Hello,

We rent fleets of sorting robots to parcel hubs for their peak weeks, and we need a new parcel-sorting mobile robot with a tilt tray. It should carry one parcel from the loading point and tip it straight into roll cages and chutes on the hall floor. We plan on 1,000 a year at a middle price. Ours get bumped, swapped between sites and repaired by whoever is on shift.

Parcels weigh up to 8 kg and measure up to 280 x 280 x 250 mm. Cage edges are up to 1,100 mm high, close beside the lane and on either side of it. Cartons and bags with a friction of up to 0.6 must slide off, and tipping may take 1 s. The robot must turn round within a 650 mm circle, stay under 1,500 mm when travelling empty and 1,800 mm when tipping, and weigh no more than 80 kg.

It should reach 2 m/s and speed up at 1.5 m/s² when loaded, on sealed concrete with joints and hollows of 5 mm. The way is marked by QR codes on the floor. We want four hours' work per charge. Our docks serve 50.4 V lithium packs at up to 20 A, through four contacts centred 97 mm above the floor. Our power plan allows 600 W of motors per robot.

The halls are dusty and drinks get spilled, so live parts need IP54. People walk among the robots, so ISO 3691-4 applies. A battery change must not need the robot lifted, nor a wheel change the body opened.

We assume you have an assembly hall and prototype shop, with the usual suppliers of plastics, composites, castings, forgings, extrusions, machining, sheet metal, rubber, electronics and drives.

Regards,
Fleet purchasing

The designer's answer:

**1. What the hall asks of the machine**

I allow 70 kg for the robot, so 78 kg laden. Speeding up at 1.5 m/s² takes 78 × 1.5 = 117 N, plus about 15 N of rolling resistance at 2% of the weight. The other cases are a full stop with a parcel at 1.4 m height, a 5 mm step under one axle, and a tray that jams while it tips.

**2. Clearing a 1,100 mm edge: a fixed column**

A lifting tray would need a second powered axis, yet all the receivers can be served from one height. A full-height cabinet would still need a frame inside it. I choose a low base, one fixed column and a flat head. The level tray tops out at 1,345 mm. Tipped, its lip is about 1,257 mm high.

The column is a 100 x 4 mm tube of 6061. At 2 m/s² about 19 kg of head, tray and parcel push with 38 N. On a 1,100 mm arm that gives 38 × 1,100³ / (3 × 69,000 × 1.39 million) = 0.18 mm of sway. A 60 x 3 mm tube would sway six times as far, still only 1.1 mm, so the larger one is margin against bumps. Cast A356 flares with four ribs spread the load into the deck and the head.

**3. Serving both sides with one hinge**

A tray that tips both ways so close above the head needs a releasable hinge at each edge. This robot can turn round on its own centre, so the tray tips only to the right and the hinge is permanent. The price is a half turn before some drops.

The tray's discharge side is a ramp that rises 15°. It holds the parcel while travelling. At 50° of tilt it still falls 35°, which sheds anything up to a friction of tan 35° = 0.70.

**4. Lifting the tray from inside the head**

A gearmotor on the hinge line would stand above the head's edge, in the tray's way. A crank and link let the motor lie inside the head.

- An 8 kg parcel centred over the column and about 2 kg of tray put 10 × 9.81 × 0.191 = 19 N·m on the hinge. At the start the link has arms of 74 mm on the crank and 102 mm on the hinge, so the crank needs 14 N·m.
- A 200 W servo behind a 50:1 gearbox gives 0.64 × 50 × 0.96² = 29 N·m.
- The driver stops at 50 N·m. That is 50 / 0.074 = 676 N in the link and about 1.25 kN on the gearbox's outer bearing, which bears 5 kN static.
- The crank turns 72° for 50° of tray, and its heel meets a sleeved stop at 76°.

Fingers are the other problem. The hinge stands above the shell, so the tipped tray stays more than 25 mm clear of it. The lugs are sectors that fill their slots at every angle.

**5. Keeping six wheels on an uneven floor**

With six wheels on a rigid frame, a hollow would unload the drive wheels. Springs would let the column sway. So each drive wheel shares a steel rocker with one front caster, and the rear casters hang from the frame.

The pivot is 90 mm ahead of the axle and 116 mm high. At that height the floor's push presses the drive wheel down while speeding up. The drive wheels then carry about 41% of the weight, so 1.5 m/s² needs a friction of 1.5 / (0.41 × 9.81) = 0.37.

A 5 mm step under both drive wheels turns the rockers just under 2°. At 2.5° a toe on the rocker lands on the chassis. The axle has then moved 4.5 mm towards an arch that is 5 mm from the tyre.

**6. Driving within 600 W**

Three 200 W servos use the allowance exactly. Each wheel needs (117 + 15) × 0.065 / 2 = 4.3 N·m. An 8:1 gearbox gives 0.64 × 8 × 0.96 = 4.9 N·m, and 375 rpm on a 130 mm tyre is 2.55 m/s. A wheel carries about 153 N, which puts 153 × 46.5 / 32 = 222 N on the outer gearbox bearing, again rated 5 kN static.

**7. Stopping among people**

A lidar looks ahead through a slot at 90 mm height. The drivers hold the robot to 2 m/s. Braking from there at 1.2 m/s² takes 1.67 m and the 0.12 s reaction 0.24 m, so the longest field is 2.1 m. A safety relay picks the field by measured speed. It also reads two stop buttons, one on the head and one at the rear. Spring-applied brakes hold the robot when power goes. A button under the head releases them for pushing.

**8. Dust and spills with open seams**

Sealing large covers that come off often is unreliable. The live parts get cases of their own instead. Those that are bought come rated IP54 or better. The three boards lie in clear tubs with gasketed lids, and every lead ends in a plug outside. Two cables run inside the column. No lead crosses the tray hinge, because the level sensor sits on the head.

**9. Power and the dock**

The battery is a 50.4 V, 12 Ah pack, or 605 Wh. Its clamp carries the four charging contacts at 97 mm height, so these need no bracket of their own.

**Making it at 1,000 a year**

- Covers, skirts, fascias, head shell and pan: injection-moulded PC-ABS, with drafted walls of about 3 mm. One mould serves both base covers, one both skirts, and one both head fascias.
- Tray: moulded ABS, 4 mm thick, parted along its round rim.
- Chassis (12 mm S235), deck (10 mm steel) and head frame (8 mm 6061): laser-cut flat, then drilled, countersunk or tapped in jigs.
- Rockers: 6 mm S355, laser-cut and bent to a 14 mm inside radius, with reliefs where the bends end.
- Flares: sand-cast with draft, milled on the base, then welded to the tube.
- Hubs: turned 6061, with TPU tyres moulded on.
- Crank and link: laser-cut 12 mm steel with reamed bores. Hinge stand and lift clevis: milled from bar.
- Gaskets, battery pads and column strips: die-cut.
- Bought: servos, gearboxes, casters, drivers, battery, lidar, camera, safety relay, buttons and plugs.

**Assembly and service**

1. Screw posts, pivot blocks and brackets to the chassis. Build the drive units on their rockers and pin them in.
2. Fit the camera, the rear casters on their bridge, the battery rails, the boards, drivers and harness, then the skirts.
3. Weld and coat the column, draw its cables through, and screw it to the posts.
4. Build the head on the bench, lower it over the cables' ends, plug them in and screw it down. Put on its shell.
5. Lay the tray on its rest pads, then put in the hinge screws and, through the head's open front, the crank's elbow screw. Close the head's front fascia.
6. Slide in the battery, then the covers and fascias from the ends.

For a battery change the rear fascia and cover come off, then three plugs and two clamp screws. The pack slides out rearward with all wheels on the floor. A drive wheel comes off outward through its arch after eight screws, and a caster downward after four.

**Check against the brief**

- Payload 8 kg: met. Even with all of it at the far edge of the tray's floor, the crank needs (8 × 0.379 + 2 × 0.191) × 9.81 × 0.72 = 24 N·m against 29.
- Parcel 280 x 280 x 250 mm: met. The tray's flat floor is 288 mm wide at its middle, so two corners ride slightly up the ramp.
- Edge of 1,100 mm: met in height, 1,257 mm. The tipped lip ends about 3 mm inside the base's side, so small, slow parcels must be tested across the gap to the cage.
- Either side: met, by turning round. If the robot turns beside the cage, the gap to the lip is at least 28 mm.
- Friction 0.6: met, 0.70.
- Tipping in 1 s: met by the drive. It needs 72°/s on average, and the motor allows 360°/s.
- 650 mm circle: met, about 565 mm over the tray's corners.
- Height: met, 1,345 mm travelling and about 1,600 mm tipped. With the largest parcel still in the tray it is 1,265 + 367 × sin 50° + 291 × cos 50° = 1,733 mm.
- Mass 80 kg: met by estimate, 70 kg. Bumper, bellows and wider stance may add 10 kg at most.
- 2 m/s and 1.5 m/s²: met where the floor's friction reaches 0.37, with 2.55 m/s and 4.3 of 4.9 N·m. Braking at 2 m/s² would need a floor friction of about 0.54, which a wet floor may not give. The robot therefore keeps to 2 m/s and brakes at 1.2 m/s²: 2² / 2.4 + 0.24 = 1.9 m, on a friction of 0.32. Floors more slippery than that will still lengthen stops, so the buyer must name his wet floors' friction, and the speed there be cut to suit. The ramp lasts 2 / 1.2 = 1.7 s, so after a stop button the safety relay cuts the torque at 2 s; at 1.5 s the robot would still roll at 0.2 m/s. When power is lost the spring-applied brakes still rub at 2 × 0.64 × 8 / (0.065 × 78) = 2.0 m/s² and may slide, which that speed must allow for. With a parcel aboard, all casters stay down to 2.7 m/s².
- 5 mm joints: met by the suspension, just under 2° of 2.5°. Starting with both front casters against a 5 mm edge takes about 2 × 125 × 0.88 = 220 N, and the wheels push with 2 × 6 / 0.065 = 185 N at most. Such edges must be crossed rolling, which is to be tested. A robot stopped there backs off and takes a run: 0.5 m/s brings 10 J, and the lift takes 250 × 0.005 = 1.3 J. The tyre's last 0.5 mm of clearance at the stop is less than moulding tolerances can use up, so the cover's arch must be widened, then checked on built robots.
- Four hours: to be tested. Charging ends at 95%, so the pack allows at most 0.95 × 605 / 4 = 144 W on average, of which electronics and brakes, with their converters, take up to 1.6 × 42 = 67 W. The rest must be set against the buyer's trips per hour.
- Dock and 600 W: met in height, current and power, with four 20 A contacts at 97 mm and 3 × 200 = 600 W. The docks' contact pattern must be asked of the buyer.
- IP54: to be tested, case by case. The outer covers don't provide it, so the contactor, the lamps, the contact block, the service port and the three push buttons are bought to IP54 or better, as all other bought live parts are. A panel button's rating often holds for its front alone, so all five buttons, the two stop buttons among them, must be ordered sealed at the back too, with moulded-on leads. The charging contacts' faces stay bare all the same, so it must be tested that a spill across them doesn't wake the charge port.
- ISO 3691-4: not met yet, and to be tested. The lidar sees one plane, ahead only, so the robot backs at 0.1 m/s at most. The lidar must be rated PL d, which the model's isn't said to be. A pressure-sensitive bumper on the rear skirt must stop it: 0.1² / 2.4 + 0.1 × 0.12 = 0.016 m, which the bumper has to yield. From 0.3 m/s it would be 0.074 m, and the 650 mm circle leaves only 0.045 m. If 40 mm deep, it turns within 2 × (280 + 40) = 640 mm; whether the docks' contacts reach past it must be checked. With the tray up, crank and link stand in the open, and as it comes down the gap under it closes to 15 mm. A bellows between head and tray must keep hands out; it has to fold into those 15 mm. The empty tray sinks with only 2 × 9.81 × 0.191 = 3.7 N·m, so the folds may push up with no more than 3.7 / 0.379 = 9.8 N at its far edge. Both are still to be checked.
- Battery and wheel changes: met. The pack passes 7 mm above the 56 mm high skirt, and all wheels come off from outside.
- QR codes: to be tested at 2 m/s. The camera looks through a 60 mm hole, so the codes' size must be asked for.
- Bumps, site swaps and shift repairs: not shown. A bump at 2 m/s brings 78 × 2² / 2 = 156 J, for which skirt, column and welds must be worked out. Shift staff must try the repairs.
- Middle price: not costed. All parts must be priced at 1,000 a year.

One weakness comes with the shape. A steady sideways push of at most 70 × 9.81 × 0.235 / 1.2 = 135 N at head height tips the robot over. Drive wheels and casters must stand further out; 40 mm fits the 650 mm circle and gives 70 × 9.81 × 0.275 / 1.2 = 157 N, but the tray's lip must follow.

The rear bumper, the bellows, the wider stance and the wider arches are not in the model that follows. All four must be worked out and made before release, with the lidar's fields widened to suit the base, and pushes from every side, wet stops by the motors and by the brakes alone, and the run-up must be tested.

design.py (build123d, millimetres) builds the pieces and their assembly, and ends with product, the parts list, where each made piece names the folder of its shop programs. Its other words: bodies: what moves as one, the first standing still; joins: how the copies of a body hold; joints: a tree, each at 0 in the pose drawn; stops: copies that meet at the end of a range; loops: pins that close a linkage; couples: gears, screws, belts and cables; rolls: how it runs on the floor; cables: drawn only; order: each copy with the way it comes from, and how far; show: about six seconds of the product at work; along: threaded on before the wire is fixed; carries: the load of its use; yearly: how many are made in a year; spec: the ratings, loads, sizes and flows of such a product; drives: what moves each axis; tools: tool points with their payload. Part 1 of 4:

FILE: design.py
"""Parcel sorting robot with a tilt tray: round base, two centre drive wheels on rockers, one column, head and tray.

+x is the front and +y the robot's left; the tray tips to the right. Pieces of the base count their heights from
the floor, pieces of the head from the head's underside.
"""

import math
from functools import cache

from build123d import *


# ---------------------------------------------------------------- sizes: common
SIDES = (1, -1)
WALL, DRAFT, SEAM = 3, 1, 0.3  # moulded wall, least draft, gap between mouldings
COVE, ROOT_R = WALL / 2, WALL / 4  # the radius in a moulding's inside corners, and at the root of its bosses
SHUT_OFF = 3  # the upright seams of the covers lean by this, for there the halves of their moulds shut on each other
EDGE_BREAK = 0.5  # round the rims of chassis, deck and top flange, and the holes under the chassis
PITCH = {3: 0.5, 4: 0.7, 5: 0.8, 6: 1, 8: 1.25, 10: 1.5, 12: 1, 16: 1}
CLEAR = {3: 3.4, 4: 4.5, 5: 5.5, 6: 6.6, 8: 9}
FLOAT_CLEAR = 5  # for the M4 screws that lie far apart in skirt and pan: room for the scatter of their shrinkage
BOSS_D, PILOT_D, TAPPING_CLEAR = 7.4, 2.8, 4  # for thread-forming screws of 3.5
END_FLOAT, PIN_PLAY = 0.5, 0.03  # at each side of a pivot, and round its pin
BUSH_WALL, BUSH_OVERSIZE = 1, 0.04  # a bush is tight by twice the tolerance of its reamed seat
PIVOT_D, CLIP = 12, (10, 20, 1.2)  # all pivots, and the groove, outside and thickness of their DIN 6799 clip
SHOULDER_THREAD, SHOULDER_HEAD = (10, 16), (18, 9)  # ISO 7379 shoulder screw of 12: size and length of each
CLINCH_HOLE = 6.4  # for an M5 self-clinching nut
PIN_END, LEAD_IN = 3, 0.5

# ---------------------------------------------------------------- sizes: outside of the base
BASE_PLAN = (279.5, 254.5, 700)  # radius of the ends, half width, radius of the bowed sides
BASE_R = BASE_PLAN[0]
SKIRT_Z, COVER_Z, BASE_CREASE, BASE_TOP, BASE_TOP_R = 22, 56, 168, 180, 262
BASE_SHOULDER = (-55, 168, 252.5)  # bevel along each side: height of its axis, and height and y of its crest
SHOULDER_SLOPE, TOP_EDGE_R = 1.6, 12
COVER_GAP, ARCH_R, DECK_GAP, LEDGE_W = 5, 70, 3, 10  # COVER_GAP: half way from the arch to the top
DECK_SEAL_D, DECK_SEAL_DEPTH = 4.5, 5  # the cord in the gap round the deck
COVER_RIBS, RIB_T, RIB_H = (-64, -32, 0, 32, 64), 1.8, 8
FASCIA_X, FASCIA_TOP, FASCIA_CORNER = 134, 167, 36  # FASCIA_X: half way up the straight edge
SIDE_SCREW_X, FASCIA_SCREW_ANGLE, COVER_SCREW_Z = 80, 45, 64.5
SKIRT_PROUD, SKIRT_ROOT, SKIRT_FLANGE, SKIRT_LUG_R = 0.5, 3.4, 10, 8
SKIRT_RELIEF_R = 44  # the flange gives way round each caster's swivel, for the rockers swing the front ones outward
SKIRT_SCREWS = [(262, 0), (206, 161), (206, -161), (112, 228), (112, -228)]
SCOOP_DEPTH, SCOOP_START = 5.5, 10  # the scoop's floor is the front's circle, shifted by its depth
SCOOP_ROWS = [(6, 60, 156), (22, 72, 154), (38, 92, 152), (55, 108, 147)]  # angle, lower and upper edge
BAR_Y, BAR_Z, BAR_H, BAR_CORNER, BAR_PROUD, BAR_RIM, BAR_RIM_T, BAR_PLAY = (70, 200), 126.5, 9, 3, 0.5, 3, 2, 0.2
SLOT_W, SLOT_H, SCAN_Z = 124, 20, 90
NICHE_ANGLE, NICHE_FLOOR, NICHE_SPAN, NICHE_H, NICHE_Z, NICHE_FLARE = 22, 258, (-2, 92), 36, 115, 0.25
STOP_ALONG, BUTTONS_ALONG, PANEL_HOLE = 40, (28, 56), 16.25
DOCK_FLOOR, DOCK_SIZE, DOCK_MOUTH, DOCK_Z = 260, 46, (64, 58), 97

# ---------------------------------------------------------------- sizes: running gear
WHEEL_D, WHEEL_W, WHEEL_Y, HUB_D = 130, 34, 218, 98  # WHEEL_Y: the inner face
AXLE_Z = WHEEL_D / 2
HUB_RIDGE_D, HUB_RIDGE_W, HUB_BORE_D, HUB_BORE_DEPTH, HUB_PILOT = 116, 24, 84, 13, 3
HUB_KEY_D, HUB_KEY_PCD, HUB_KEYS = 5, 107, 12  # holes across the ridge, which the tyre fills
HUB_DISH_D, HUB_DISH_DEPTH, HUB_DISH_BEVEL, TYRE_EDGE, TYRE_CROWN = 38, 6, 2, 3, 0.4
GUARD_R, GUARD_RISE, GUARD_W = 77, 20, 32  # the black guard over each wheel: its ends lie that far above the axle
GUARD_T, GUARD_BORE, GUARD_SCREWS = 2.5, 84, [(-44, 27), (44, 27)]
SERVO_SIDE, SERVO_PILOT, SERVO_PCD, SERVO_SHAFT = 60, 50, 70, 14  # IEC 60 mm servo flange
SERVO_FLANGE_T, SERVO_LEN, BRAKE_LEN, ENCODER_LEN, SOCKET_H = 8, 62, 30, 16, 12
OUTPUT_D, OUTPUT_PCD, OUTPUT_SCREWS, OUTPUT_SPIGOT = 35, 25, 8, 12
WHEEL_GEAR_LEN, WHEEL_RATIO, TILT_GEAR_LEN, TILT_RATIO = 38, 8, 56, 50
GEAR_PILOT, OUTPUT_PROUD = 56, 4  # the nose that holds a gearbox's outer bearing, and how far the flange stands out of it
SERVO_TORQUE, SERVO_RPM, STAGE_EFFICIENCY = 0.64, 3000, 0.96  # 200 W, 1.9 N m at its peak
WHEEL_LIMIT, TILT_LIMIT = 6, 50  # N m that the drivers allow: 2.3 m/s2 with the rated parcel, and what the tilt's gearbox bears
CASTER_X, CASTER_Y, CASTER_D, CASTER_W, CASTER_TRAIL = 212, 90, 40, 20, 15
CASTER_H, CASTER_PLATE, CASTER_PLATE_T, CASTER_HOLES, CASTER_ROOM = 57, 50, 3, 38, 40
CASTER_BEARING = (6, 19, 6)  # 626
ROCKER_T, ROCKER_BEND, ROCKER_Y, ROCKER_GAP = 6, 14, 206, 53  # ROCKER_Y: the gearbox's face
# The pivot stands high, so that the floor's push levers the drive wheel down while the robot speeds up, and holds the frame up while it brakes:
# with the rated parcel all casters stay down to 2.7 m/s2, and the drive wheels keep 41% of the weight; 1.5 m/s2 asks a floor friction of 0.37, braking at 1.2 m/s2 one of 0.32.
PIVOT_X, PIVOT_Z, ROCKER_SWING = 90, 116, 2.5
WEB_Z, CHEEK_X, CHEEK_Z, SEAT_HALF = 141, (60, 102), 96, 36
RELIEF_R = 6  # in the web, where the bend of each cheek ends
STEP_X, STEP_TOP_Y, STEP_FOOT_Y, TAIL_X, TAIL_Y = 166, 135, (80, 152), (-72, -44), 176  # the step down to the caster, and the tail's foot
BUFFER_D, BUFFER_H, BUFFER_PLATE, BUFFER_STUD, BUFFER_AT = 20, 15, 1.5, (6, 10), ((196, 141), (-58, 187))  # under the caster's pad and the tail's foot
BUFFER_WASHER = (6.4, 18, 1.6)  # ISO 7093: it lifts a front buffer, which then cushions the last of the swing
TOE_X, TOE_R = (140, 160), 3  # the outer cheek's toe lands flat on the chassis before the tyre can reach the cover's arch
WHEEL_OUTPUT = WHEEL_Y + HUB_BORE_DEPTH + HUB_PILOT - ROCKER_Y
PIVOT_Y = ROCKER_Y - ROCKER_GAP / 2

# ---------------------------------------------------------------- sizes: inside of the base, all
CHASSIS_Z, CHASSIS_T, CHASSIS_INSET = SKIRT_Z + WALL, 12, 5
FLOOR_Z = CHASSIS_Z + CHASSIS_T
MOTOR_SLOT, MOTOR_SLOT_Y, WHEEL_NOTCH_Y, SIGHT_D = 84, 55, 215, 60
BAR_W, BAR_T, POST_R, POST_PITCH, TAP_DEPTH = 50, 25, 151, 25, 14
BLOCK_BAR, BLOCK_LEN, BLOCK_HOLES = (50, 90), ROCKER_GAP - 2 * (BUSH_WALL + END_FLOAT), (34, 30)
BRIDGE_X, BRIDGE_HALF, SHELF_X, SHELF_HALF, SHELF_WINDOW = (-242, -182), 117, -54, 48, (-138, 64, 56)
PIER, PIER_X, PIER_PITCH = (40, 80, CASTER_H - FLOOR_Z), (-CASTER_X, -76), 56
BRIDGE_SCREWS = [(x, s * PIER_PITCH / 2) for x in PIER_X for s in SIDES]
SHELF_Z = CASTER_H + ROCKER_T  # above the skirt
SHEET_T = 3  # the feet of bought units
CLIP_T, CLIP_W, CLIP_FOOT, CLIP_H, CLIP_HOLE = 4, 16, 26, 35, 18  # the brackets behind covers and fascias, bent to a radius of their thickness
# 42 cells of 21700, 14 x 3, stand 7 by 6 under their protection board: 605 Wh and 5.2 kg in 2.8 litres
BATTERY, BATTERY_X = (184, 150, 102), -136
RAIL_T, RAIL_X, RAIL_FOOT, RAIL_LIP, RAIL_EAR, RAIL_PLAY = 2, (-35, 69), 27, 14, (24, 48), 1  # RAIL_X counts from the battery's middle
PAD, PAD_T, PAD_Y, PAD_Z, PAD_SQUEEZE, PAD_CORNER = (40, 14), 6, 62, 52, 2, 3  # heights on the rails count from the chassis
CLAMP_BAR, CLAMP_T, CLAMP_Y, CLAMP_Z, CLAMP_TAB = (204, 22), 4, 92, 39, 44  # the tab carries the charging contacts
RAIL_SCREWS = [(x, y) for x in (RAIL_X[0] + 10, RAIL_X[1] - 10) for y in (-57, 57)]
CONTACT_SIDE, CONTACT_LEN, CONTACT_SPREAD, CONTACT_D = 36, 30, 12, 7
CONTACT_X = BATTERY_X - BATTERY[0] / 2 - CLAMP_T
HOOD_D, HOOD_H, HOOD_PCD, CAMERA_D, CAMERA_H, CAMERA_FLANGE_T = 80, 35, 70, 58, 36, 4
CAMERA_Z = FLOOR_Z + HOOD_H
LIDAR_X, LIDAR_SIDE, LIDAR_HOLES = 245, 50, 64
DRIVER, DRIVER_HOLES, DRIVER_AT = (76, 30, 60), 88, (-120, 160)
SWITCHGEAR_AT, SWITCHGEAR_HOLES = (-122, 203), 52
SAFETY, SAFETY_PLUG = (96, 100, 28), (14, 22)  # it lies on the upper tub, and its four M12 plugs face the front
SAFETY_SOCKETS = {"right speed": -30, "lidar": -10, "board": 10, "left speed": 30}
BOARD, BOARD_T, BOARD_EDGE, BOARD_X, SPACERS, SPACER_STUD = (120, 100), 1.6, 5, 112, (10, 30), 8
BOARD_PLATE_T, BOARD_PLATE_NOSE, BOARD_PLATE_HOLES = 6, 47, [(99, -39), (99, 39)]  # its screws stand outside the deck's rim
# Each board lies in a shut tub. All its leads end in two plugs outside, on a sealed header that stands in a notch of the tub's front wall.
TUB_WALL, TUB_PLAY, TUB_CORNER, TUB_RIM, LID_T, LID_CORNER, GASKET_W, GASKET_T = 2.5, 1.5, 4, 10, 2, 12, 8, 3
TUB_DIMPLE = (12, 1)  # in the head it clears the tip of a flange screw
GATE_WELL = (12, 1)  # in the middle of the floor: the gate's vestige lies sunk in it
HEADER_W, HEADER_H, HEADER_BODY, HEADER_BACK = 80, 28, (72, 24), 20  # its flange, its body, and how far that reaches over the board
HEADER_SEAL, HEADER_GROOVE, HEADER_SQUEEZE = 2, 1, 0.5
BAYS = {"wide": (17, 42, 48), "narrow": (-22, 32, 32)}  # y, width and poles; the bays of each board have a keying of their own
BAY_Z, BAY_H, BAY_LEN, BAY_WALL, BAY_DEPTH, PLUG_LEN, PLUG_PLAY = 15, 21, 10, 2, 12, 24, 0.15
LATCH_W, LATCH_T, LATCH_GAP, LATCH_CATCH = 8, 1.5, 1, 0.6
LID = (BOARD[0] + 2 * TUB_RIM, BOARD[1] + 2 * TUB_RIM)
BOARD_RISE = TUB_WALL + SPACERS[0]
HEADER_RISE = BOARD_RISE + BOARD_T
TUB_H, LID_RISE = HEADER_RISE + HEADER_H, HEADER_RISE + SPACERS[1]  # the lid squeezes its gasket by a third
POWER_TUB_Z = FLOOR_Z + BOARD_PLATE_T
CONTROL_TUB_Z = POWER_TUB_Z + LID_RISE + LID_T
SAFETY_Z = CONTROL_TUB_Z + LID_RISE + LID_T

# ---------------------------------------------------------------- sizes: column
HEAD_Z = 1134
TUBE_D, TUBE_WALL, SPIGOT_LEN, SPIGOT_PLAY = 100, 4, 12, 1.4  # wall and spigot
DECK_D, FLANGE_D, PLATE_T, FLANGE_PROUD = 400, 300, 10, 3
FLANGE_SCREW_R, FLANGE_SCREWS = 141, 8
DOWEL_D, DOWEL_SEAT, DOWEL_Y = 5, 4.98, 110
FLARE_R, FLARE_H, FLARE_MID, FLARE_TOE, FLARE_RIB, FLARE_BLEND = 130, 120, (79, 50), 3.5, 4.5, (24, 3)
FLARE_WALL, FLARE_SCREW_R, FLARE_TAP_DEPTH, CAST_DRAFT = 9, 55, 18, 1.2
CABLE_HOLE, CABLE_HOLE_D, FRAME_HOLE_D = (8, -8), 44, 54  # in deck and top flange, which a narrow plug passes, and in the head's frame
GROMMET_LIP, GROMMET_SQUEEZE, GROMMET_SLIT = 3, 1, 1
COLUMN_CABLES = [((18, -4), 6), ((10, -20), 7)]  # place and diameter of the power and the signal cable
STRIP_W, STRIP_LEN, STRIP_T, STRIP_Z = 8, 245, 1, (473, 836)
DECK_Z, FLANGE_Z = BASE_TOP - PLATE_T, HEAD_Z - FLANGE_PROUD
TUBE_LEN = FLANGE_Z - BASE_TOP - 2 * FLARE_H

# ---------------------------------------------------------------- sizes: head
HEAD_PLAN = (241, 218, 700)
HEAD_DRAFT = 1.5  # the upright walls lean for their moulds
HEAD_R = HEAD_PLAN[0]
BAND_Z, VISOR_Z, VISOR_TOP, HEAD_CREASE, HEAD_TOP, HEAD_TOP_R = 20.5, 29, 105.5, 108, 118, 226
HEAD_SHOULDER = (-90, 109, 215)
VISOR_ANGLE, VISOR_CORNER, HEAD_SCREW_X, HEAD_STOP_Z, BAND_PROUD = 58.2, 27, 114, 67, 0.5  # VISOR_ANGLE: from the nose to half way up the straight edge
LIP_T, VISOR_LIP_R, VISOR_LIP_ANGLE, VISOR_BOSS_R, VISOR_BOSSES = 2.5, 209, 40, 216, (-36, -15, 15, 36)
ACCESS_D = 9  # in the pan, for the driver of the front fascia's screws
BAND_LIP_R, BAND_LIP_T, BAND_BOSS_R, BAND_BOSSES = 222, 2, 229, (-45, 0, 45)
PORT_X, PORT_Z, PORT_SIZE, PORT_Y, PORT_HOLES = 80, 19, (20, 12), -191, 32
FRAME_Z, FRAME_T, FRAME_PLAN, EAR_W = PLATE_T - FLANGE_PROUD, 8, (210, 204, 700), 14
EAR_TAP_DEPTH = 9
FRAME_TOP = FRAME_Z + FRAME_T
HEAD_SCREW_Z = FRAME_Z + FRAME_T / 2
FRAME_WINDOWS = [(-110, 134, 44, 30), (110, 134, 44, 30), (0, 76, 30, 40), (62, 104, 44, 40), (-70, 90, 44, 44), (-110, -128, 52, 36), (8, -78, 68, 40), (-90, 10, 70, 80),
                 (0, 174, 120, 30), (124, -126, 36, 32), (-174, 0, 36, 100), (-86, -64, 40, 40), (110, 0, 36, 90), (46, -126, 56, 36)]  # x, y, length, width
PAN_SCREWS = [(x, y) for x in (-178, 178) for y in (-70, 70)]
HEAD_DRIVER_AT, RADIO_AT, RADIO, RADIO_HOLES = (64, 25), (168, 0), (40, 50, 20), 62
HEAD_BOARD_AT = (0, -114)
RELEASE_AT = (-110, -128)  # the brake release, under the head where the hand lies that pushes the robot
REST_D, REST_H = 30, 15
REST_STUD, REST_POST_D = (8, 20), 16  # size and length of a pad's stud, and the post that it screws into
RESTS = [(x, y) for x in (-126, 126) for y in (-80, 70)]
SENSOR_AT = (-95, 128)
SENSOR_GAP, SENSOR_LEN = 2, 50  # the gap is set by the sensor's two nuts

# ---------------------------------------------------------------- sizes: tilt linkage and tray
# The hinge stands above the head's right edge, so that the tipped tray stays over 25 clear of the shell (ISO 13854, fingers).
# The lugs are sectors that fill their slots at every angle, so that no gap closes under them, and the crank keeps 25 from both ends of its slot.
TILT, OVERRUN, HINGE_Y, HINGE_DROP, LIFT_DROP = 50, 2, -191, 2, 14  # the drops count from the carrier's underside
LEVER_T, EYE_R, LUG_R, LUG_SEAT, LUG_SCREWS = 12, 12, 11, (17, 62), (27, 52)  # the seat ends at the sector's radius
STAND_HALF, STAND_T, STAND_EAR, STAND_WEB, STAND_CORNER, STAND_SCREWS = 45, 20, 18, 50, 8, (-33, -11, 11, 33)  # web and screws
CLEVIS_Y, CLEVIS_H, CLEVIS_CHEEKS, CLEVIS_THROAT, CLEVIS_CORNER, CLEVIS_SCREWS = (-38, 12), 25, (16, 9), 18, 6, ((-28, -14), (-28, 7))
CLEVIS_TAP_DEPTH, LIFT_SHOULDER = 14, 25
CRANK_Y, CRANK_Z, CRANK_LEN, CRANK_HUB_R, LINK_LEN, LINK_WAIST = 10, 50, 150, 21, 140, 16
TILT_OUTPUT, MOUNT_FOOT, MOUNT_SCREWS = 17, (-66, 50), (-56, 38)
HEEL_LEN, HEEL_R, CRANK_STOP, SLEEVE_D, SLEEVE_LEN = 36, 8, (-42, -20), 20, 14  # the crank's heel meets a sleeved stop behind the hub, deep in the head
CARRIER_T, CARRIER_HALF, CARRIER_Y, TONGUE_HALF, FLAP = 5, 145, (-100, 145), 66, (42, 190)  # the flap roofs the crank's slot
TONGUE_NOTCH = (42, -120)  # half width and end: between the lugs only the tray's ramp comes down, to 24 and more over the shell
CARRIER_WINDOWS = [(-80, -18, 60, 84), (80, -18, 60, 84), (-76, 76, 52, 60), (76, 76, 52, 60), (0, -75, 70, 50)]
TRAY_SCREWS = [(s * x, y) for s in SIDES for x, y in ((126, -30), (126, 115), (76, -82))]
TRAY_BOSS_D, TRAY_BOSS_PLAY, INSERT_D, INSERT_LEN, TRAY_WASHER = 10, 0.6, 5, 6, (15, 1.2)
TRAY_T, TRAY_H, TRAY_EDGE_R, TRAY_FULLNESS, RAMP = 4, 73, 16, 2.6, 15
TRAY_FOOT = (253, 114, 188)  # half length, reach to the right and to the left, at the bottom
TRAY_BRIM = (273, TRAY_FOOT[1] + TRAY_H / math.tan(math.radians(RAMP)), 212)  # the same at full height
TRAY_RIM = [(-185, 36), (-25, TRAY_H), (65, TRAY_H), (190, 45)]  # y and height at which the rim levels out
CARRIER_Z = HEAD_TOP + REST_H
TRAY_Z = CARRIER_Z + CARRIER_T
HINGE_Z, LIFT_Z = CARRIER_Z - HINGE_DROP, CARRIER_Z - LIFT_DROP
ELBOW_Y = CRANK_Y + CRANK_LEN
LINK_ANGLE = math.degrees(math.asin((LIFT_Z - CRANK_Z) / LINK_LEN))
LIFT_Y = ELBOW_Y - LINK_LEN * math.cos(math.radians(LINK_ANGLE))
FORK_X = LEVER_T / 2 + BUSH_WALL + END_FLOAT  # inner faces of the crank and of the clevis; half the length of a short shoulder screw
LUG_X = STAND_HALF + FORK_X  # the middle of a lug
TILT_FACE_X = -FORK_X - LEVER_T - TILT_OUTPUT
WAY_GAP, SLOT_GAP, FINGER_GAP, SLOT_CORNER, COLLAR = 1, 3, 25, 5, 12  # the ways through the head's top, and the section of the collar round the crank's


# ---------------------------------------------------------------- helpers
def tan(degrees):
    return math.tan(math.radians(degrees))


def polar(radius, degrees, z=0.0):
    return Vector(radius * math.cos(math.radians(degrees)), radius * math.sin(math.radians(degrees)), z)


def facing(point, way):
    """A place whose z axis points that way."""
    return Location(Plane(origin=point, z_dir=way))


def grid(along_x, along_y, centre=(0, 0)):
    return [(centre[0] + i * along_x / 2, centre[1] + j * along_y / 2) for i in (-1, 1) for j in (-1, 1)]


def pair(pitch, centre, degrees=0):
    return [tuple(Vector(centre) + polar(k * pitch / 2, degrees))[:2] for k in (-1, 1)]


def ring(diameter, count, start=0):
    return [tuple(polar(diameter / 2, start + 360 * k / count))[:2] for k in range(count)]


def raised(points, z):
    return [(x, y, z) for x, y in points]


def on_side(plan, x, side, z, inset=0.0):
    """The place on a bowed side at x, with its z axis pointing out."""
    _, half, bow = plan
    out = polar(1, side * math.degrees(math.acos(x / bow)))
    return Location(Plane(origin=Vector(0, side * (half - bow), z) + out * (bow - inset), x_dir=(0, 0, 1), z_dir=out))


def on_end(radius, degrees, z):
    """The place on a round end, with its z axis pointing out."""
    return Location(Plane(origin=polar(radius, degrees, z), x_dir=(0, 0, 1), z_dir=polar(1, degrees)))


def blind_thread(size, depth):
    """Cuts a tapped hole, drilled three pitches deeper, at the current locations."""
    Hole(size / 2, depth)
    Hole((size - PITCH[size]) / 2, depth + 3 * PITCH[size])


def sunk_hole(size, depth):
    """Cuts a hole for an ISO 10642 screw at the current locations."""
    CounterSinkHole(CLEAR[size] / 2, 1.12 * size, depth, counter_sink_angle=90)


def fit_hole(diameter, depth):
    """Cuts a reamed hole with its lead-in at the current locations."""
    CounterSinkHole(diameter / 2, diameter / 2 + LEAD_IN, depth, counter_sink_angle=90)


def break_rim(plate):
    """Chamfers a flat plate's outline on both faces."""
    chamfer([edge for face in plate.faces().filter_by(Plane.XY) for edge in face.outer_wire().edges()], EDGE_BREAK)


def both_faces(points, thickness):
    """Those points on the top and on the underside of a plate, looking out."""
    return [*(Pos(x, y, thickness) for x, y in points), *(facing((x, y, 0), (0, 0, -1)) for x, y in points)]


def turned(profile):
    """The body of revolution of (radius, z) corners."""
    with BuildPart() as part:
        with BuildSketch(Plane.XZ):
            with BuildLine():
                Polyline(*profile, close=True)
            make_face()
        revolve(axis=Axis.Z)
    return part.part


def sleeve(bore, outside, z0, z1):
    return turned([(bore / 2, z0), (outside / 2, z0), (outside / 2, z1), (bore / 2, z1)])


def cone(radius, z0, z1, lean):
    """A solid of that radius at z0 whose side leans in by that angle."""
    return turned([(0, z0), (radius, z0), (radius - (z1 - z0) * tan(lean), z1), (0, z1)])


def bent(line, thickness, radius):
    """The section of a sheet that follows this middle line round square bends."""
    points = [Vector(p) for p in line]
    ways = [(b - a).normalized() for a, b in zip(points, points[1:])]
    lefts = [Vector(-w.Y, w.X) * (thickness / 2) for w in ways]
    shifts = [lefts[0], *(a + b for a, b in zip(lefts, lefts[1:])), lefts[-1]]
    with BuildSketch() as section:
        with BuildLine():
            Polyline(*(p + s for p, s in zip(points, shifts)), *[p - s for p, s in zip(points, shifts)][::-1], close=True)
        make_face()
        for point, shift, a, b in zip(points[1:], shifts[1:], ways, ways[1:]):
            inward = shift * a.cross(b).Z
            fillet(section.vertices().sort_by_distance(point + inward)[0], radius)
            fillet(section.vertices().sort_by_distance(point - inward)[0], radius + thickness)
    return section.sketch


def round_corners(sketch, points, radius):
    fillet([sketch.vertices().sort_by_distance(Vector(p))[0] for p in points], radius)


def level_edges(shape, z):
    """The edges that lie at that height."""
    return shape.edges().filter_by(lambda e: all(abs((e @ u).Z - z) < 1e-4 for u in (0, 0.5, 1)))


def creases(shape, least):
    """The edges at which the surface turns by more than that angle."""
    sides = {}
    for face in shape.faces():
        for edge in face.edges():
            sides.setdefault(edge, []).append(face.normal_at(edge @ 0.5))
    return [edge for edge, normals in sides.items() if normals[0].get_angle(normals[-1]) > least]


def plan_outline(plan, inset=0.0):
    """A circle with two bowed sides."""
    radius, half, bow = plan
    with BuildSketch() as outline:
        Circle(radius - inset)
        for side in SIDES:
            with Locations((0, side * (half - bow))):
                Circle(bow - inset, mode=Mode.INTERSECT)
    return outline.sketch


def drum(plan, inset, z0, z1, end_lean, side_lean, below=0.0):
    """That outline at z0 as a solid with leaning walls; it runs on below z0."""
    radius, half, bow = plan
    with BuildPart() as part:
        add(cone(radius - inset + below * tan(end_lean), z0 - below, z1, end_lean), rotation=(0, 0, 90))
        for side in SIDES:
            with Locations((0, side * (half - bow))):
                add(cone(bow - inset + below * tan(side_lean), z0 - below - 1, z1 + 1, side_lean), mode=Mode.INTERSECT)
    return part.part


def skin(plan, inset, foot, crease, top, top_radius, end_lean, side_lean, shoulder):
    """The outer body of base or head, or the room inside it: a drum with a chamfered top and a bevel along each side."""
    axis_z, crest_z, crest_y = shoulder
    radius = plan[0] - (crease - foot) * tan(end_lean)
    slope = math.atan2(top - crease, radius - top_radius)
    edge = top_radius - inset * math.tan(slope / 2)
    with BuildPart() as cap:
        with BuildSketch(Plane.XZ) as profile:
            Polygon((0, foot - 60), (edge + 60, foot - 60), (edge + 60, top - inset - 60 * math.tan(slope)), (edge, top - inset), (0, top - inset), align=None)
            round_corners(profile, [(edge, top - inset)], TOP_EDGE_R - inset)
        revolve(axis=Axis.Z)
    crest = crest_z - axis_z - inset * math.hypot(1, SHOULDER_SLOPE)
    bevel = turned([(0, -1), (crest + (crest_y + 1) * SHOULDER_SLOPE, -1), (crest - 10 * SHOULDER_SLOPE, crest_y + 10), (0, crest_y + 10)])
    with BuildPart() as part:
        add(drum(plan, inset, foot, top + 1, end_lean, side_lean, below=50))
        add(cap.part, rotation=(0, 0, 90), mode=Mode.INTERSECT)
        for side in SIDES:
            outside = Solid.make_box(2 * plan[0] + 20, plan[1], top - crease + 60, Plane((-plan[0] - 10, (side - 1) * plan[1] / 2 + side * 20, crease - 55)))
            add(outside - Plane(origin=(0, 0, axis_z), x_dir=(0, 0, -1), z_dir=(0, side, 0)) * bevel, mode=Mode.SUBTRACT)
        if inset == WALL:
            fillet([e for e in creases(part.part, 1) if e.bounding_box().min.Z > foot], COVE)
    return part.part


@cache
def base_skin(inset=0.0):
    return skin(BASE_PLAN, inset, COVER_Z, BASE_CREASE, BASE_TOP, BASE_TOP_R, 0, DRAFT, BASE_SHOULDER)


@cache
def head_skin(inset=0.0):
    return skin(HEAD_PLAN, inset, 0, HEAD_CREASE, HEAD_TOP, HEAD_TOP_R, HEAD_DRAFT, HEAD_DRAFT, HEAD_SHOULDER)


def head_radius(z):
    return HEAD_R - z * tan(HEAD_DRAFT)


def end_opening(x, foot, top, corner, fall, gap):
    """What a black end takes out of a white cover: all beyond a leaning edge through x and under top, with a round corner, less a gap."""
    middle, x, top, low, far = (foot + top - corner) / 2, x + gap, top - gap, foot - 80, x + 260
    knee = (x + (top - middle) * tan(SHUT_OFF), top)
    with BuildPart() as part:
        with BuildSketch(Plane.XZ) as side_view:
            Polygon((x + (low - middle) * tan(SHUT_OFF), low), (far, low), (far, top - (far - knee[0]) * tan(fall)), knee, align=None)
            round_corners(side_view, [knee], corner - gap)
        extrude(amount=360, both=True)
    return part.part


@cache
def base_opening(gap=0.0):
    return end_opening(FASCIA_X, COVER_Z, FASCIA_TOP, FASCIA_CORNER, DRAFT, gap)


@cache
def head_opening(gap=0.0):
    """A sector, so that its edges stand square to the wall."""
    left, right = (end_opening(0, 0, VISOR_TOP, VISOR_CORNER, 0, gap).rotate(Axis.Z, s * (VISOR_ANGLE - 90)) for s in SIDES)
    return left & right


# ---------------------------------------------------------------- places that several pieces share
POST_ANGLES = (45, 135, 225, 315)
POST_SCREWS = [p for a in POST_ANGLES for p in pair(POST_PITCH, polar(POST_R, a), a + 90)]
BLOCK_SCREWS = [p for s in SIDES for p in grid(*BLOCK_HOLES, (PIVOT_X, s * PIVOT_Y))]
CASTERS = [(i * CASTER_X, s * CASTER_Y) for i in SIDES for s in SIDES]  # front left, front right, rear left, rear right
BRIDGE_THREADS = [p for at in CASTERS[2:] for p in grid(CASTER_HOLES, CASTER_HOLES, at)]
BUFFERS = [(x, s * y) for s in SIDES for x, y in BUFFER_AT]
FRONT_BUFFERS = BUFFERS[::2]
SERVO_HOLES, OUTPUT_HOLES, HUB_KEY_HOLES = ring(SERVO_PCD, 4, 45), ring(OUTPUT_PCD, OUTPUT_SCREWS), ring(HUB_KEY_PCD, HUB_KEYS)
HALF_TURNS = (Rot(0, 0, 0), Rot(0, 0, 180))
SIDE_INSET = (COVER_SCREW_Z - COVER_Z) * tan(DRAFT)
SIDE_SCREWS = [on_side(BASE_PLAN, SIDE_SCREW_X, s, COVER_SCREW_Z, SIDE_INSET) for s in SIDES]
FASCIA_SCREWS = [on_end(BASE_R, s * FASCIA_SCREW_ANGLE, COVER_SCREW_Z) for s in SIDES]
# a bracket stands just clear of the hollow wall behind each of these screws
BRACKETS = [turn * screw * Pos(FLOOR_Z - COVER_SCREW_Z, 0, -WALL - clear) * Location(Plane(origin=(0, 0, 0), x_dir=(0, 0, 1), z_dir=(1, 0, 0)))
            for screws, clear in ((SIDE_SCREWS, 0.15), (FASCIA_SCREWS, 0.1)) for turn in HALF_TURNS for screw in screws]
BRACKET_SCREWS = [tuple((place * Pos(-CLIP_HOLE, 0, 0)).position)[:2] for place in BRACKETS]
ALL_SKIRT_SCREWS = [(i * x, i * y) for i in SIDES for x, y in SKIRT_SCREWS]
DRIVERS = [(DRIVER_AT[0], s * DRIVER_AT[1]) for s in SIDES]
SWITCHGEAR = [(SWITCHGEAR_AT[0], s * SWITCHGEAR_AT[1]) for s in SIDES]  # contactor, fuse
UNIT_SCREWS = [*(p for at in DRIVERS for p in pair(DRIVER_HOLES, at)), *(p for at in SWITCHGEAR for p in pair(SWITCHGEAR_HOLES, at)), *pair(LIDAR_HOLES, (LIDAR_X, 0), 90)]
BATTERY_SCREWS, CLAMP_SCREWS = [(BATTERY_X + x, y) for x, y in RAIL_SCREWS], pair(2 * CLAMP_Y, (0, 0))
CAMERA_SCREWS, CONTACT_SCREWS = ring(HOOD_PCD, 4, 45), pair(2 * CONTACT_SPREAD, (0, DOCK_Z - FLOOR_Z - CLAMP_Z))
BOARD_HOLES = grid(BOARD[0] - 2 * BOARD_EDGE, BOARD[1] - 2 * BOARD_EDGE)
BOARD_PLATE_SCREWS = [(BOARD_X + x, y) for x, y in BOARD_PLATE_HOLES]
HEAD_BOARD_POSTS = [(HEAD_BOARD_AT[0] + x, HEAD_BOARD_AT[1] + y) for x, y in BOARD_HOLES]
CHASSIS_THREADS = {6: BRIDGE_SCREWS + BUFFERS, 5: BOARD_PLATE_SCREWS + CAMERA_SCREWS, 4: BRACKET_SCREWS + UNIT_SCREWS + BATTERY_SCREWS + ALL_SKIRT_SCREWS}
FLARE_HOLES = ring(2 * FLARE_SCREW_R, 4, 45)
FLANGE_HOLES, DOWELS = ring(2 * FLANGE_SCREW_R, FLANGE_SCREWS), pair(2 * DOWEL_Y, (0, 0), 90)
HEAD_SCREWS = [on_side(HEAD_PLAN, i * HEAD_SCREW_X, s, HEAD_SCREW_Z, HEAD_SCREW_Z * tan(HEAD_DRAFT)) for i in SIDES for s in SIDES]
FRAME_EARS = [Pos(0, 0, -FRAME_Z) * screw * Pos(0, 0, -WALL - 0.15) for screw in HEAD_SCREWS]
FRAME_SCREWS = [*((x, HINGE_Y) for x in STAND_SCREWS), *((TILT_FACE_X + LEVER_T / 2, CRANK_Y + y) for y in MOUNT_SCREWS), *RESTS]
HEAD_UNIT_SCREWS = [*pair(DRIVER_HOLES, HEAD_DRIVER_AT, 90), *pair(RADIO_HOLES, RADIO_AT, 90), *pair(PORT_HOLES, (PORT_X, PORT_Y + 11))]
CARRIER_SCREWS = [*((s * LUG_X, HINGE_Y + y) for s in SIDES for y in LUG_SCREWS), *((x, LIFT_Y + y) for y, x in CLEVIS_SCREWS)]
VISOR_HOLES = [tuple(polar(VISOR_BOSS_R, a))[:2] for a in VISOR_BOSSES]
BAND_HOLES = [tuple(polar(BAND_BOSS_R, a))[:2] for a in BAND_BOSSES]
SCOOP_CENTRE = polar(SCOOP_DEPTH, SCOOP_START - 90)


def crank_angle(tilt):
    """How far the crank turns to tip the tray by that angle."""
    reach = Vector(HINGE_Y - CRANK_Y, HINGE_Z - CRANK_Z) + Vector(LIFT_Y - HINGE_Y, LIFT_Z - HINGE_Z).rotate(Axis.Z, tilt)
    spread = math.acos((CRANK_LEN ** 2 + reach.length ** 2 - LINK_LEN ** 2) / (2 * CRANK_LEN * reach.length))
    return round(math.degrees(math.atan2(reach.Y, reach.X) - spread))


CRANK_SWING, CRANK_END = crank_angle(TILT), crank_angle(TILT + OVERRUN)
CRANK_EDGE = math.radians(CRANK_END) - math.asin((CRANK_HUB_R - EYE_R) / CRANK_LEN)  # the way its leading edge points there
SLOT_RISE, STOP_REACH = HEAD_TOP - WALL - CRANK_Z, math.hypot(*CRANK_STOP)
LINK_SLOT_Y = (CRANK_Y + (SLOT_RISE * math.cos(CRANK_EDGE) - CRANK_HUB_R - FINGER_GAP) / math.sin(CRANK_EDGE),
               CRANK_Y + math.sqrt((CRANK_LEN + EYE_R) ** 2 - SLOT_RISE ** 2) + FINGER_GAP)
LINK_SLOT = (2 * (LIFT_SHOULDER - FORK_X + SHOULDER_HEAD[1] + SLOT_GAP), LINK_SLOT_Y[1] - LINK_SLOT_Y[0])
HEEL_LEAD = math.acos((HEEL_LEN ** 2 + STOP_REACH ** 2 - (HEEL_R + SLEEVE_D / 2) ** 2) / (2 * HEEL_LEN * STOP_REACH))  # from the heel to the stop, as they meet
HEEL_ANGLE = math.degrees(math.atan2(CRANK_STOP[1], CRANK_STOP[0]) - HEEL_LEAD) % 360 - CRANK_END
LUG_WAY = (HINGE_Y - LUG_R + 4, HINGE_Y + math.sqrt(LUG_SEAT[1] ** 2 - (HINGE_Z - HEAD_TOP) ** 2) + WAY_GAP)


def both_ends(points):
    return [(i * x, i * y) for i in SIDES for x, y in points]


def niche_place(side, along=0.0):
    """On the floor of a niche of the rear fascia, which is drawn facing +x: x runs outward along the floor, z out of it."""
    across = polar(1, side * (NICHE_ANGLE + 90))
    return Location(Plane(origin=polar(NICHE_FLOOR, side * NICHE_ANGLE, NICHE_Z) + across * along, x_dir=across, z_dir=polar(1, side * NICHE_ANGLE)))


REAR_STOP, REAR_BUTTONS = niche_place(-1, STOP_ALONG), [niche_place(1, along) for along in BUTTONS_ALONG]
HEAD_STOP = facing((head_radius(HEAD_STOP_Z), 0, HEAD_STOP_Z), (1, 0, tan(HEAD_DRAFT)))


# ---------------------------------------------------------------- covers of the base
def deck_recess(grow=0.0):
    with BuildPart() as recess:
        add(cone(DECK_D / 2 + DECK_GAP + grow, DECK_Z - 0.5 - grow, BASE_TOP + 5, -2 * DRAFT))
        fillet(recess.edges().sort_by(Axis.Z)[0], COVE + grow)
    return recess.part


@cache
def cover_body():
    """The whole base's outside, with the recess that the deck lies in."""
    return base_skin() - deck_recess()


def cover_half():
    """A cover's share of the base: up to the seam over the axle, and half of each wheel arch."""
    seam = lambda z: (COVER_GAP / 2 + ((AXLE_Z + ARCH_R + BASE_TOP) / 2 - z) * tan(SHUT_OFF), z)
    spring = polar(ARCH_R, SHUT_OFF) + Vector(0, AXLE_Z)  # under it the arch runs on straight
    with BuildPart() as half:
        with BuildSketch(Plane.XZ):
            Polygon((spring.X + (spring.Y - COVER_Z) * tan(SHUT_OFF), COVER_Z), (BASE_R + 50, COVER_Z), (BASE_R + 50, BASE_TOP), seam(BASE_TOP), seam(spring.Y), tuple(spring)[:2], align=None)
            with Locations((0, AXLE_Z)):
                Circle(ARCH_R, mode=Mode.SUBTRACT)
        extrude(amount=BASE_R + 50, both=True)
    return half.part


def make_base_cover(drilled=True):
    with BuildPart() as cover:
        add(cover_body())
        with BuildPart(mode=Mode.SUBTRACT) as room:
            add(base_skin(WALL) - deck_recess(WALL))
            fillet(level_edges(room, BASE_TOP - WALL).filter_by(GeomType.CIRCLE).group_by(SortBy.RADIUS)[0], COVE)
        with BuildPart(mode=Mode.PRIVATE) as ribs:
            with BuildSketch(Plane.XY.offset(BASE_TOP - WALL + 0.5)):
                with Locations(*(Location(polar(DECK_D / 2 + DECK_GAP + 1 + 40, a), (0, 0, a)) for a in COVER_RIBS)):
                    Rectangle(80, RIB_T)
            extrude(amount=-RIB_H, taper=DRAFT)
            add(base_skin(WALL / 2), mode=Mode.INTERSECT)
        add(ribs.part)
        with Locations((0, 0, BASE_TOP)):
            Hole(DECK_D / 2 + DECK_GAP - LEDGE_W)
        add(cover_half(), mode=Mode.INTERSECT)
        add(base_opening(), mode=Mode.SUBTRACT)
        if drilled:
            with Locations(*SIDE_SCREWS):
                Hole(CLEAR[4] / 2, 2 * WALL)
    return cover.part


@cache
def fascia_blank():
    """The solid end of the base that a fascia is hollowed from; its lower edge is drafted."""
    foot = turned([(0, COVER_Z + 0.1), (BASE_R - 15, COVER_Z + 0.1), (BASE_R + 5, COVER_Z + 0.8), (BASE_R + 5, BASE_TOP), (0, BASE_TOP)])
    return base_skin() & base_opening(SEAM) & foot.rotate(Axis.Z, 180)


def scoop(grow=0.0):
    """The shallow scoop round the left light bar, which runs out toward the middle."""
    with BuildPart() as part:
        for k, (angle, low, high) in enumerate(SCOOP_ROWS):
            angle += grow / 4 * (k == len(SCOOP_ROWS) - 1)
            outer, inner, rise = BASE_R + 3, BASE_R - SCOOP_DEPTH - 1 - grow, grow * math.sqrt(5)
            with BuildSketch(Plane(origin=(0, 0, 0), x_dir=polar(1, angle), z_dir=polar(1, angle - 90))):
                Polygon((inner, low - rise + 2 * (BASE_R - inner)), (outer, low - rise - 6), (outer, high + rise + 6), (inner, high + rise - 2 * (BASE_R - inner)), align=None)
        loft()
        with Locations(SCOOP_CENTRE):
            Cylinder(BASE_R - grow, 3 * BASE_TOP, rotation=(0, 0, 180), mode=Mode.SUBTRACT)
    return part.part


def bar_outline(grow, shift=0.0):
    """The left light bar's slot as seen from ahead, as a long prism about z = 0."""
    with BuildPart() as part:
        with BuildSketch(Plane.YZ.offset(BASE_R / 2)):
            with Locations((sum(BAR_Y) / 2 - shift, 0)):
                RectangleRounded(BAR_Y[1] - BAR_Y[0] + 2 * grow, BAR_H + 1 + 2 * grow, BAR_CORNER + 1 + grow)
        extrude(amount=BASE_R)
    return part.part


def bar_slot():
    with BuildPart() as part:
        with Locations(SCOOP_CENTRE + Vector(0, 0, BAR_Z)):
            add(turned([(BASE_R - WALL - 2, -BAR_H / 2 + 0.1), (BASE_R + 5, -BAR_H / 2 - 0.4), (BASE_R + 5, BAR_H / 2 + 0.4), (BASE_R - WALL - 2, BAR_H / 2 - 0.1)]))
        with Locations((0, 0, BAR_Z)):
            add(bar_outline(0), mode=Mode.INTERSECT)
    return part.part


@cache
def front_face():
    """The front fascia before it is hollowed."""
    with BuildPart() as part:
        add(fascia_blank())
        for cut in (scoop(), bar_slot()):
            add([cut, cut.mirror(Plane.XZ)], mode=Mode.SUBTRACT)
        with BuildSketch(Plane.YZ.offset(BASE_R - 15)):
            with Locations((0, SCAN_Z)):
                RectangleRounded(SLOT_W, SLOT_H, 4)
        extrude(amount=20, taper=-DRAFT, mode=Mode.SUBTRACT)
    return part.part


@cache
def front_room():
    return base_skin(WALL) - scoop(WALL) - scoop(WALL).mirror(Plane.XZ)


def make_front_fascia():
    with BuildPart() as fascia:
        add(front_face())
        add(front_room(), mode=Mode.SUBTRACT)
        with Locations(*FASCIA_SCREWS):
            Hole(CLEAR[4] / 2, 2 * WALL)
    return fascia.part


def niches(grow=0.0):
    """The two button niches and the charging recess; their walls open toward +x."""
    (near, far), depth = NICHE_SPAN, 26
    with BuildPart() as part:
        for side in SIDES:
            for rise in (-grow, depth):
                a, b = near - rise * (tan(NICHE_ANGLE) + 0.3) - 1.25 * grow, far - rise * (tan(NICHE_ANGLE) - 0.06) + 1.1 * grow
                with BuildSketch(Plane(niche_place(side, (a + b) / 2)).offset(rise)):
                    RectangleRounded(b - a, NICHE_H + 2 * (rise * NICHE_FLARE + grow), 3 + grow)
            loft(ruled=True)
        for rise in (-grow, BASE_R + 2 - DOCK_FLOOR):
            with BuildSketch(Plane.YZ.offset(DOCK_FLOOR + rise)):
                with Locations((0, DOCK_Z)):
                    RectangleRounded(*(DOCK_SIZE + (mouth - DOCK_SIZE) * rise / (BASE_R - DOCK_FLOOR) + 2.1 * grow for mouth in DOCK_MOUTH), 3 + grow)
        loft(ruled=True)
        fillet([e for e in creases(part.part, 20) if math.hypot(*tuple(e @ 0.5)[:2]) < BASE_R - WALL], COVE + grow)
    return part.part


@cache
def rear_face():
    """The rear fascia before it is hollowed."""
    with BuildPart() as part:
        add(fascia_blank())
        add(niches(), mode=Mode.SUBTRACT)
        with Locations((DOCK_FLOOR, 0, DOCK_Z)):
            Box(4 * WALL, CONTACT_SIDE + 1, CONTACT_SIDE + 1, mode=Mode.SUBTRACT)
    return part.part


@cache
def rear_room():
    with BuildPart() as room:
        add(base_skin(WALL) - niches(WALL))
        fillet([e for e in creases(room.part, 20) if (e @ 0.5).X > FASCIA_X + FASCIA_CORNER and (e @ 0.5).Z > COVER_Z], COVE)
    return room.part


def make_rear_fascia():
    with BuildPart() as fascia:
        add(rear_face())
        add(rear_room(), mode=Mode.SUBTRACT)
        with Locations(*FASCIA_SCREWS):
            Hole(CLEAR[4] / 2, 2 * WALL)
        with Locations(REAR_STOP, *REAR_BUTTONS):
            Hole(PANEL_HOLE / 2, WALL + 1)
    return fascia.part


def make_light_bar():
    seat, nose, rim = BASE_R - WALL, BAR_H / 2 - 0.15, BAR_H / 2 + BAR_RIM
    with BuildPart() as bar:
        add(turned([(seat - BAR_RIM_T, -rim), (seat, -rim + 0.1), (seat, rim - 0.1), (seat - BAR_RIM_T, rim)]) & bar_outline(BAR_RIM, SCOOP_CENTRE.Y))
        add(turned([(seat, -nose), (BASE_R + BAR_PROUD, -nose + 0.2), (BASE_R + BAR_PROUD, nose - 0.2), (seat, nose)]) & bar_outline(-BAR_PLAY, SCOOP_CENTRE.Y))
    return bar.part

def make_skirt():
    with BuildPart() as skirt:
        add(drum(BASE_PLAN, -SKIRT_PROUD, SKIRT_Z, COVER_Z, DRAFT / 1.5, DRAFT / 1.5))
        with BuildPart(mode=Mode.SUBTRACT) as room:
            add(drum(BASE_PLAN, SKIRT_ROOT - SKIRT_PROUD, CHASSIS_Z, COVER_Z + 1, -DRAFT / 1.5, -DRAFT / 1.5))
            fillet(level_edges(room, CHASSIS_Z), COVE)
        with BuildSketch(Plane.XY.offset(SKIRT_Z)):
            add(plan_outline(BASE_PLAN, SKIRT_FLANGE))
            with Locations(*CASTERS[:2]):
                Circle(SKIRT_RELIEF_R)
            for x, y in SKIRT_SCREWS:
                with Locations(Location(Vector(x, y) * (1 + 10 / math.hypot(x, y)), (0, 0, math.degrees(math.atan2(y, x))))):
                    SlotCenterToCenter(20, 2 * SKIRT_LUG_R, mode=Mode.SUBTRACT)
        extrude(amount=WALL, mode=Mode.SUBTRACT)
        with BuildSketch(Plane.XZ):
            Polygon((ARCH_R, SKIRT_Z), (BASE_R + 5, SKIRT_Z), (BASE_R + 5, COVER_Z), (ARCH_R + (COVER_Z - SKIRT_Z) * tan(DRAFT), COVER_Z), align=None)
        extrude(amount=BASE_R, both=True, mode=Mode.INTERSECT)
        with Locations(*raised(SKIRT_SCREWS, CHASSIS_Z)):
            Hole(FLOAT_CLEAR / 2, WALL)
    return skirt.part


# ---------------------------------------------------------------- chassis and running gear
def make_chassis(chamfered=True):
    with BuildPart() as chassis:
        with BuildSketch() as outline:
            add(plan_outline(BASE_PLAN, CHASSIS_INSET))
            for side in SIDES:
                with Locations((0, side * (MOTOR_SLOT_Y + 120))):
                    Rectangle(MOTOR_SLOT, 240, mode=Mode.SUBTRACT)
                with Locations((0, side * (WHEEL_NOTCH_Y + 40))):
                    Rectangle(2 * ARCH_R, 80, mode=Mode.SUBTRACT)
            for x, y in CASTERS:
                with Locations(Location((1.2 * x, 1.2 * y, 0), (0, 0, math.degrees(math.atan2(y, x))))):
                    SlotCenterToCenter(0.4 * math.hypot(x, y), 2 * CASTER_ROOM, mode=Mode.SUBTRACT)
            fillet([v for v in outline.vertices() if abs(v.X) < ARCH_R + 1 or math.hypot(v.X, v.Y) > BASE_R - CHASSIS_INSET - 0.1 and 20 < abs(v.Y) < 200], 4)
            Circle(SIGHT_D / 2, mode=Mode.SUBTRACT)
        extrude(amount=CHASSIS_T)
        for size, holes in CHASSIS_THREADS.items():
            with Locations(*raised(holes, CHASSIS_T)):
                Hole(size / 2, CHASSIS_T)
        if chamfered:
            chamfer([edge for mouth in chassis.faces().sort_by(Axis.Z)[0].inner_wires() for edge in mouth.edges()], EDGE_BREAK)
            break_rim(chassis)
        with Locations(*(facing((x, y, 0), (0, 0, -1)) for x, y in POST_SCREWS + BLOCK_SCREWS)):
            sunk_hole(6, CHASSIS_T)
    return chassis.part


def make_pedestal_post():
    height = DECK_Z - FLOOR_Z
    with BuildPart() as post:
        with BuildSketch():
            Rectangle(BAR_W, BAR_T)
        extrude(amount=height)
        with Locations(*(facing((x, y, z), (0, 0, way)) for x, y in pair(POST_PITCH, (0, 0)) for z, way in ((0, -1), (height, 1)))):
            blind_thread(6, TAP_DEPTH + 3)
    return post.part


def make_pivot_block():
    """Its bore lies along z, and it stands on its -y face."""
    rise = PIVOT_Z - FLOOR_Z
    with BuildPart() as block:
        with BuildSketch():
            with Locations((0, BLOCK_BAR[1] / 2 - rise)):
                Rectangle(*BLOCK_BAR)
            Circle(PIVOT_D / 2 + BUSH_WALL, mode=Mode.SUBTRACT)
        extrude(amount=BLOCK_LEN / 2, both=True)
        chamfer(block.edges().filter_by(GeomType.CIRCLE), LEAD_IN)
        with Locations(*(facing((x, -rise, z), (0, -1, 0)) for x, z in grid(*BLOCK_HOLES))):
            blind_thread(6, TAP_DEPTH + 1)
    return block.part


def make_left_rocker():
    """A channel over the pivot block: its deep outer cheek runs back to the gearbox and down to a toe, and its web steps down in front to the caster."""
    t, r, inner_y, rear, half = ROCKER_T, ROCKER_BEND, ROCKER_Y - ROCKER_GAP, CHEEK_X[0], CASTER_PLATE / 2 + 2
    web_z, pad_z, cheek_y, step_x = WEB_Z + t / 2, CASTER_H + t / 2, ROCKER_Y + t / 2, STEP_X + t / 2  # middles of the sheet
    tail_z = FLOOR_Z + BUFFER_H + (PIVOT_X - BUFFER_AT[1][0] + BUFFER_D / 2) * tan(ROCKER_SWING)
    knee, tail_knee, pad_knee, flat_in, flat_out, web_end, pad_start = WEB_Z - r, tail_z + t + r, CASTER_H + t + r, inner_y + r, ROCKER_Y - r, STEP_X - r, STEP_X + t + r
    low, high = AXLE_Z - SEAT_HALF, AXLE_Z + SEAT_HALF
    nose, step_top, lobe = web_end - RELIEF_R, (STEP_TOP_Y, flat_out - RELIEF_R), CHEEK_X[1] + 2 * RELIEF_R
    with BuildPart() as rocker:
        # the bends of the two cheeks, and of the foot that meets the rear buffer
        for (start, end), line in (((rear, nose), [(cheek_y, knee - 1), (cheek_y, web_z), (flat_out - 1, web_z)]),
                                   (CHEEK_X, [(inner_y - t / 2, CHEEK_Z), (inner_y - t / 2, web_z), (flat_in + 1, web_z)]),
                                   (TAIL_X, [(cheek_y, tail_knee + 1), (cheek_y, tail_z + t / 2), (TAIL_Y, tail_z + t / 2)])):
            with BuildSketch(Plane.YZ.offset(start)):
                add(bent(line, t, r))
            extrude(amount=end - start)
        with BuildSketch(Plane.XZ.offset(-ROCKER_Y)) as cheek:
            seat, waist = [(-SEAT_HALF, low), (SEAT_HALF, low)], [(SEAT_HALF, FLOOR_Z + 10), (CHEEK_X[1], CHEEK_Z - 10)]
            toe = [(x, PIVOT_Z - (PIVOT_Z - FLOOR_Z) / math.cos(math.radians(ROCKER_SWING)) + (x - PIVOT_X) * tan(ROCKER_SWING)) for x in TOE_X]
            front, back = [(nose, knee - 15)], [(-SEAT_HALF, high), (TAIL_X[0], tail_knee + 15)]
            Polygon(*seat, *waist, *toe, *front, (nose, knee), (rear, knee), *back, (TAIL_X[0], tail_knee), (-SEAT_HALF, tail_knee), align=None)
            round_corners(cheek, seat + waist + front + back, 8)
            round_corners(cheek, toe, TOE_R)
            with Locations(((TAIL_X[1] - SEAT_HALF) / 2, tail_knee)):
                Circle((-SEAT_HALF - TAIL_X[1]) / 2, mode=Mode.SUBTRACT)
            with Locations((0, AXLE_Z)):
                Circle(GEAR_PILOT / 2 + 0.15, mode=Mode.SUBTRACT)
                with Locations(*SERVO_HOLES):
                    Circle(CLEAR[5] / 2, mode=Mode.SUBTRACT)
        extrude(amount=-t)
        with BuildSketch(Plane.XY.offset(WEB_Z)):
            Polygon((rear, flat_in), (lobe, flat_in), (lobe, inner_y), (web_end - 10, STEP_TOP_Y), (web_end, STEP_TOP_Y), (web_end, flat_out), (rear, flat_out), align=None)
            with Locations((lobe - RELIEF_R, flat_in), (web_end, flat_out)):
                Circle(RELIEF_R, mode=Mode.SUBTRACT)
        extrude(amount=t)
        # the step, which leans inward, and the caster's pad
        with BuildPart():
            with BuildSketch(Plane.XZ):
                add(bent([(web_end - 1, web_z), (step_x, web_z), (step_x, pad_z), (pad_start + 1, pad_z)], t, r))
            extrude(amount=-ROCKER_Y)
            with BuildSketch(Plane.YZ):
                inner, outer = ([(STEP_FOOT_Y[k], 0), (STEP_FOOT_Y[k], pad_knee), (step_top[k], knee), (step_top[k], BASE_TOP)] for k in (0, 1))
                Polygon(*outer, *inner[::-1], align=None)
            extrude(amount=BASE_R, mode=Mode.INTERSECT)
        with BuildSketch(Plane.XY.offset(CASTER_H)) as pad:
            corners = [(pad_start, CASTER_Y - half), (CASTER_X + half, CASTER_Y - half), (CASTER_X + half, CASTER_Y + half), (BUFFER_AT[0][0] + BUFFER_D / 2 + 4, STEP_FOOT_Y[1])]
            Polygon(*corners, (pad_start, STEP_FOOT_Y[1]), align=None)
            round_corners(pad, corners, 4)
        extrude(amount=t)
        with Locations(*raised(grid(CASTER_HOLES, CASTER_HOLES, CASTERS[0]), CASTER_H + t)):
            Hole(5 / 2, t)
        with Locations(facing((PIVOT_X, ROCKER_Y + t, PIVOT_Z), (0, 1, 0))):
            fit_hole(PIVOT_D, ROCKER_GAP + 2 * t)
        with Locations(*(facing((x, ROCKER_Y + t, AXLE_Z + z), (0, 1, 0)) for x, z in GUARD_SCREWS)):
            Hole(4 / 2, t)
    return rocker.part


def make_right_rocker():
    with BuildPart() as rocker:
        add(make_left_rocker())
        mirror(about=Plane.XZ, mode=Mode.REPLACE)
    return rocker.part


ROCKER_GRIP = ROCKER_GAP + 2 * (ROCKER_T + END_FLOAT)


def pin_profile():
    """Half of the pin that holds a rocker between two E-clips: (radius, z), from its middle outward."""
    groove, _, clip = CLIP
    r, a = (PIVOT_D - PIN_PLAY) / 2, ROCKER_GRIP / 2
    b = a + clip + 0.05
    return [(r, a), (groove / 2, a), (groove / 2, b), (r, b), (r, b + PIN_END - 0.8), (r - 0.8, b + PIN_END)]


def make_rocker_pin():
    half = pin_profile()
    half.append((0, half[-1][1]))
    with BuildPart() as pin:
        with BuildSketch(Plane.XZ):
            Polygon(*[(r, -z) for r, z in half[::-1]], *half, align=None)
        revolve(axis=Axis.Z)
    return pin.part


def hub_outline():
    """The rim from the inner face to the outer: a ridge holds the tyre sideways."""
    land, r, ridge = (WHEEL_W - HUB_RIDGE_W) / 2, HUB_D / 2, HUB_RIDGE_D / 2
    return [(r, 0), (r, land), (ridge - 1, land), (ridge, land + 1), (ridge, WHEEL_W - land - 1), (ridge - 1, WHEEL_W - land), (r, WHEEL_W - land), (r, WHEEL_W)]


def hub_bore():
    """The hollow on the inner side, with the pilot for the gearbox's flange, from the mouth inward."""
    r, pilot, seat = HUB_BORE_D / 2, OUTPUT_D / 2 + 0.02, HUB_BORE_DEPTH + HUB_PILOT
    return [(r + 1, 0), (r, 1), (r, HUB_BORE_DEPTH), (pilot + 0.5, HUB_BORE_DEPTH), (pilot, HUB_BORE_DEPTH + 0.5), (pilot, seat), (0, seat)]
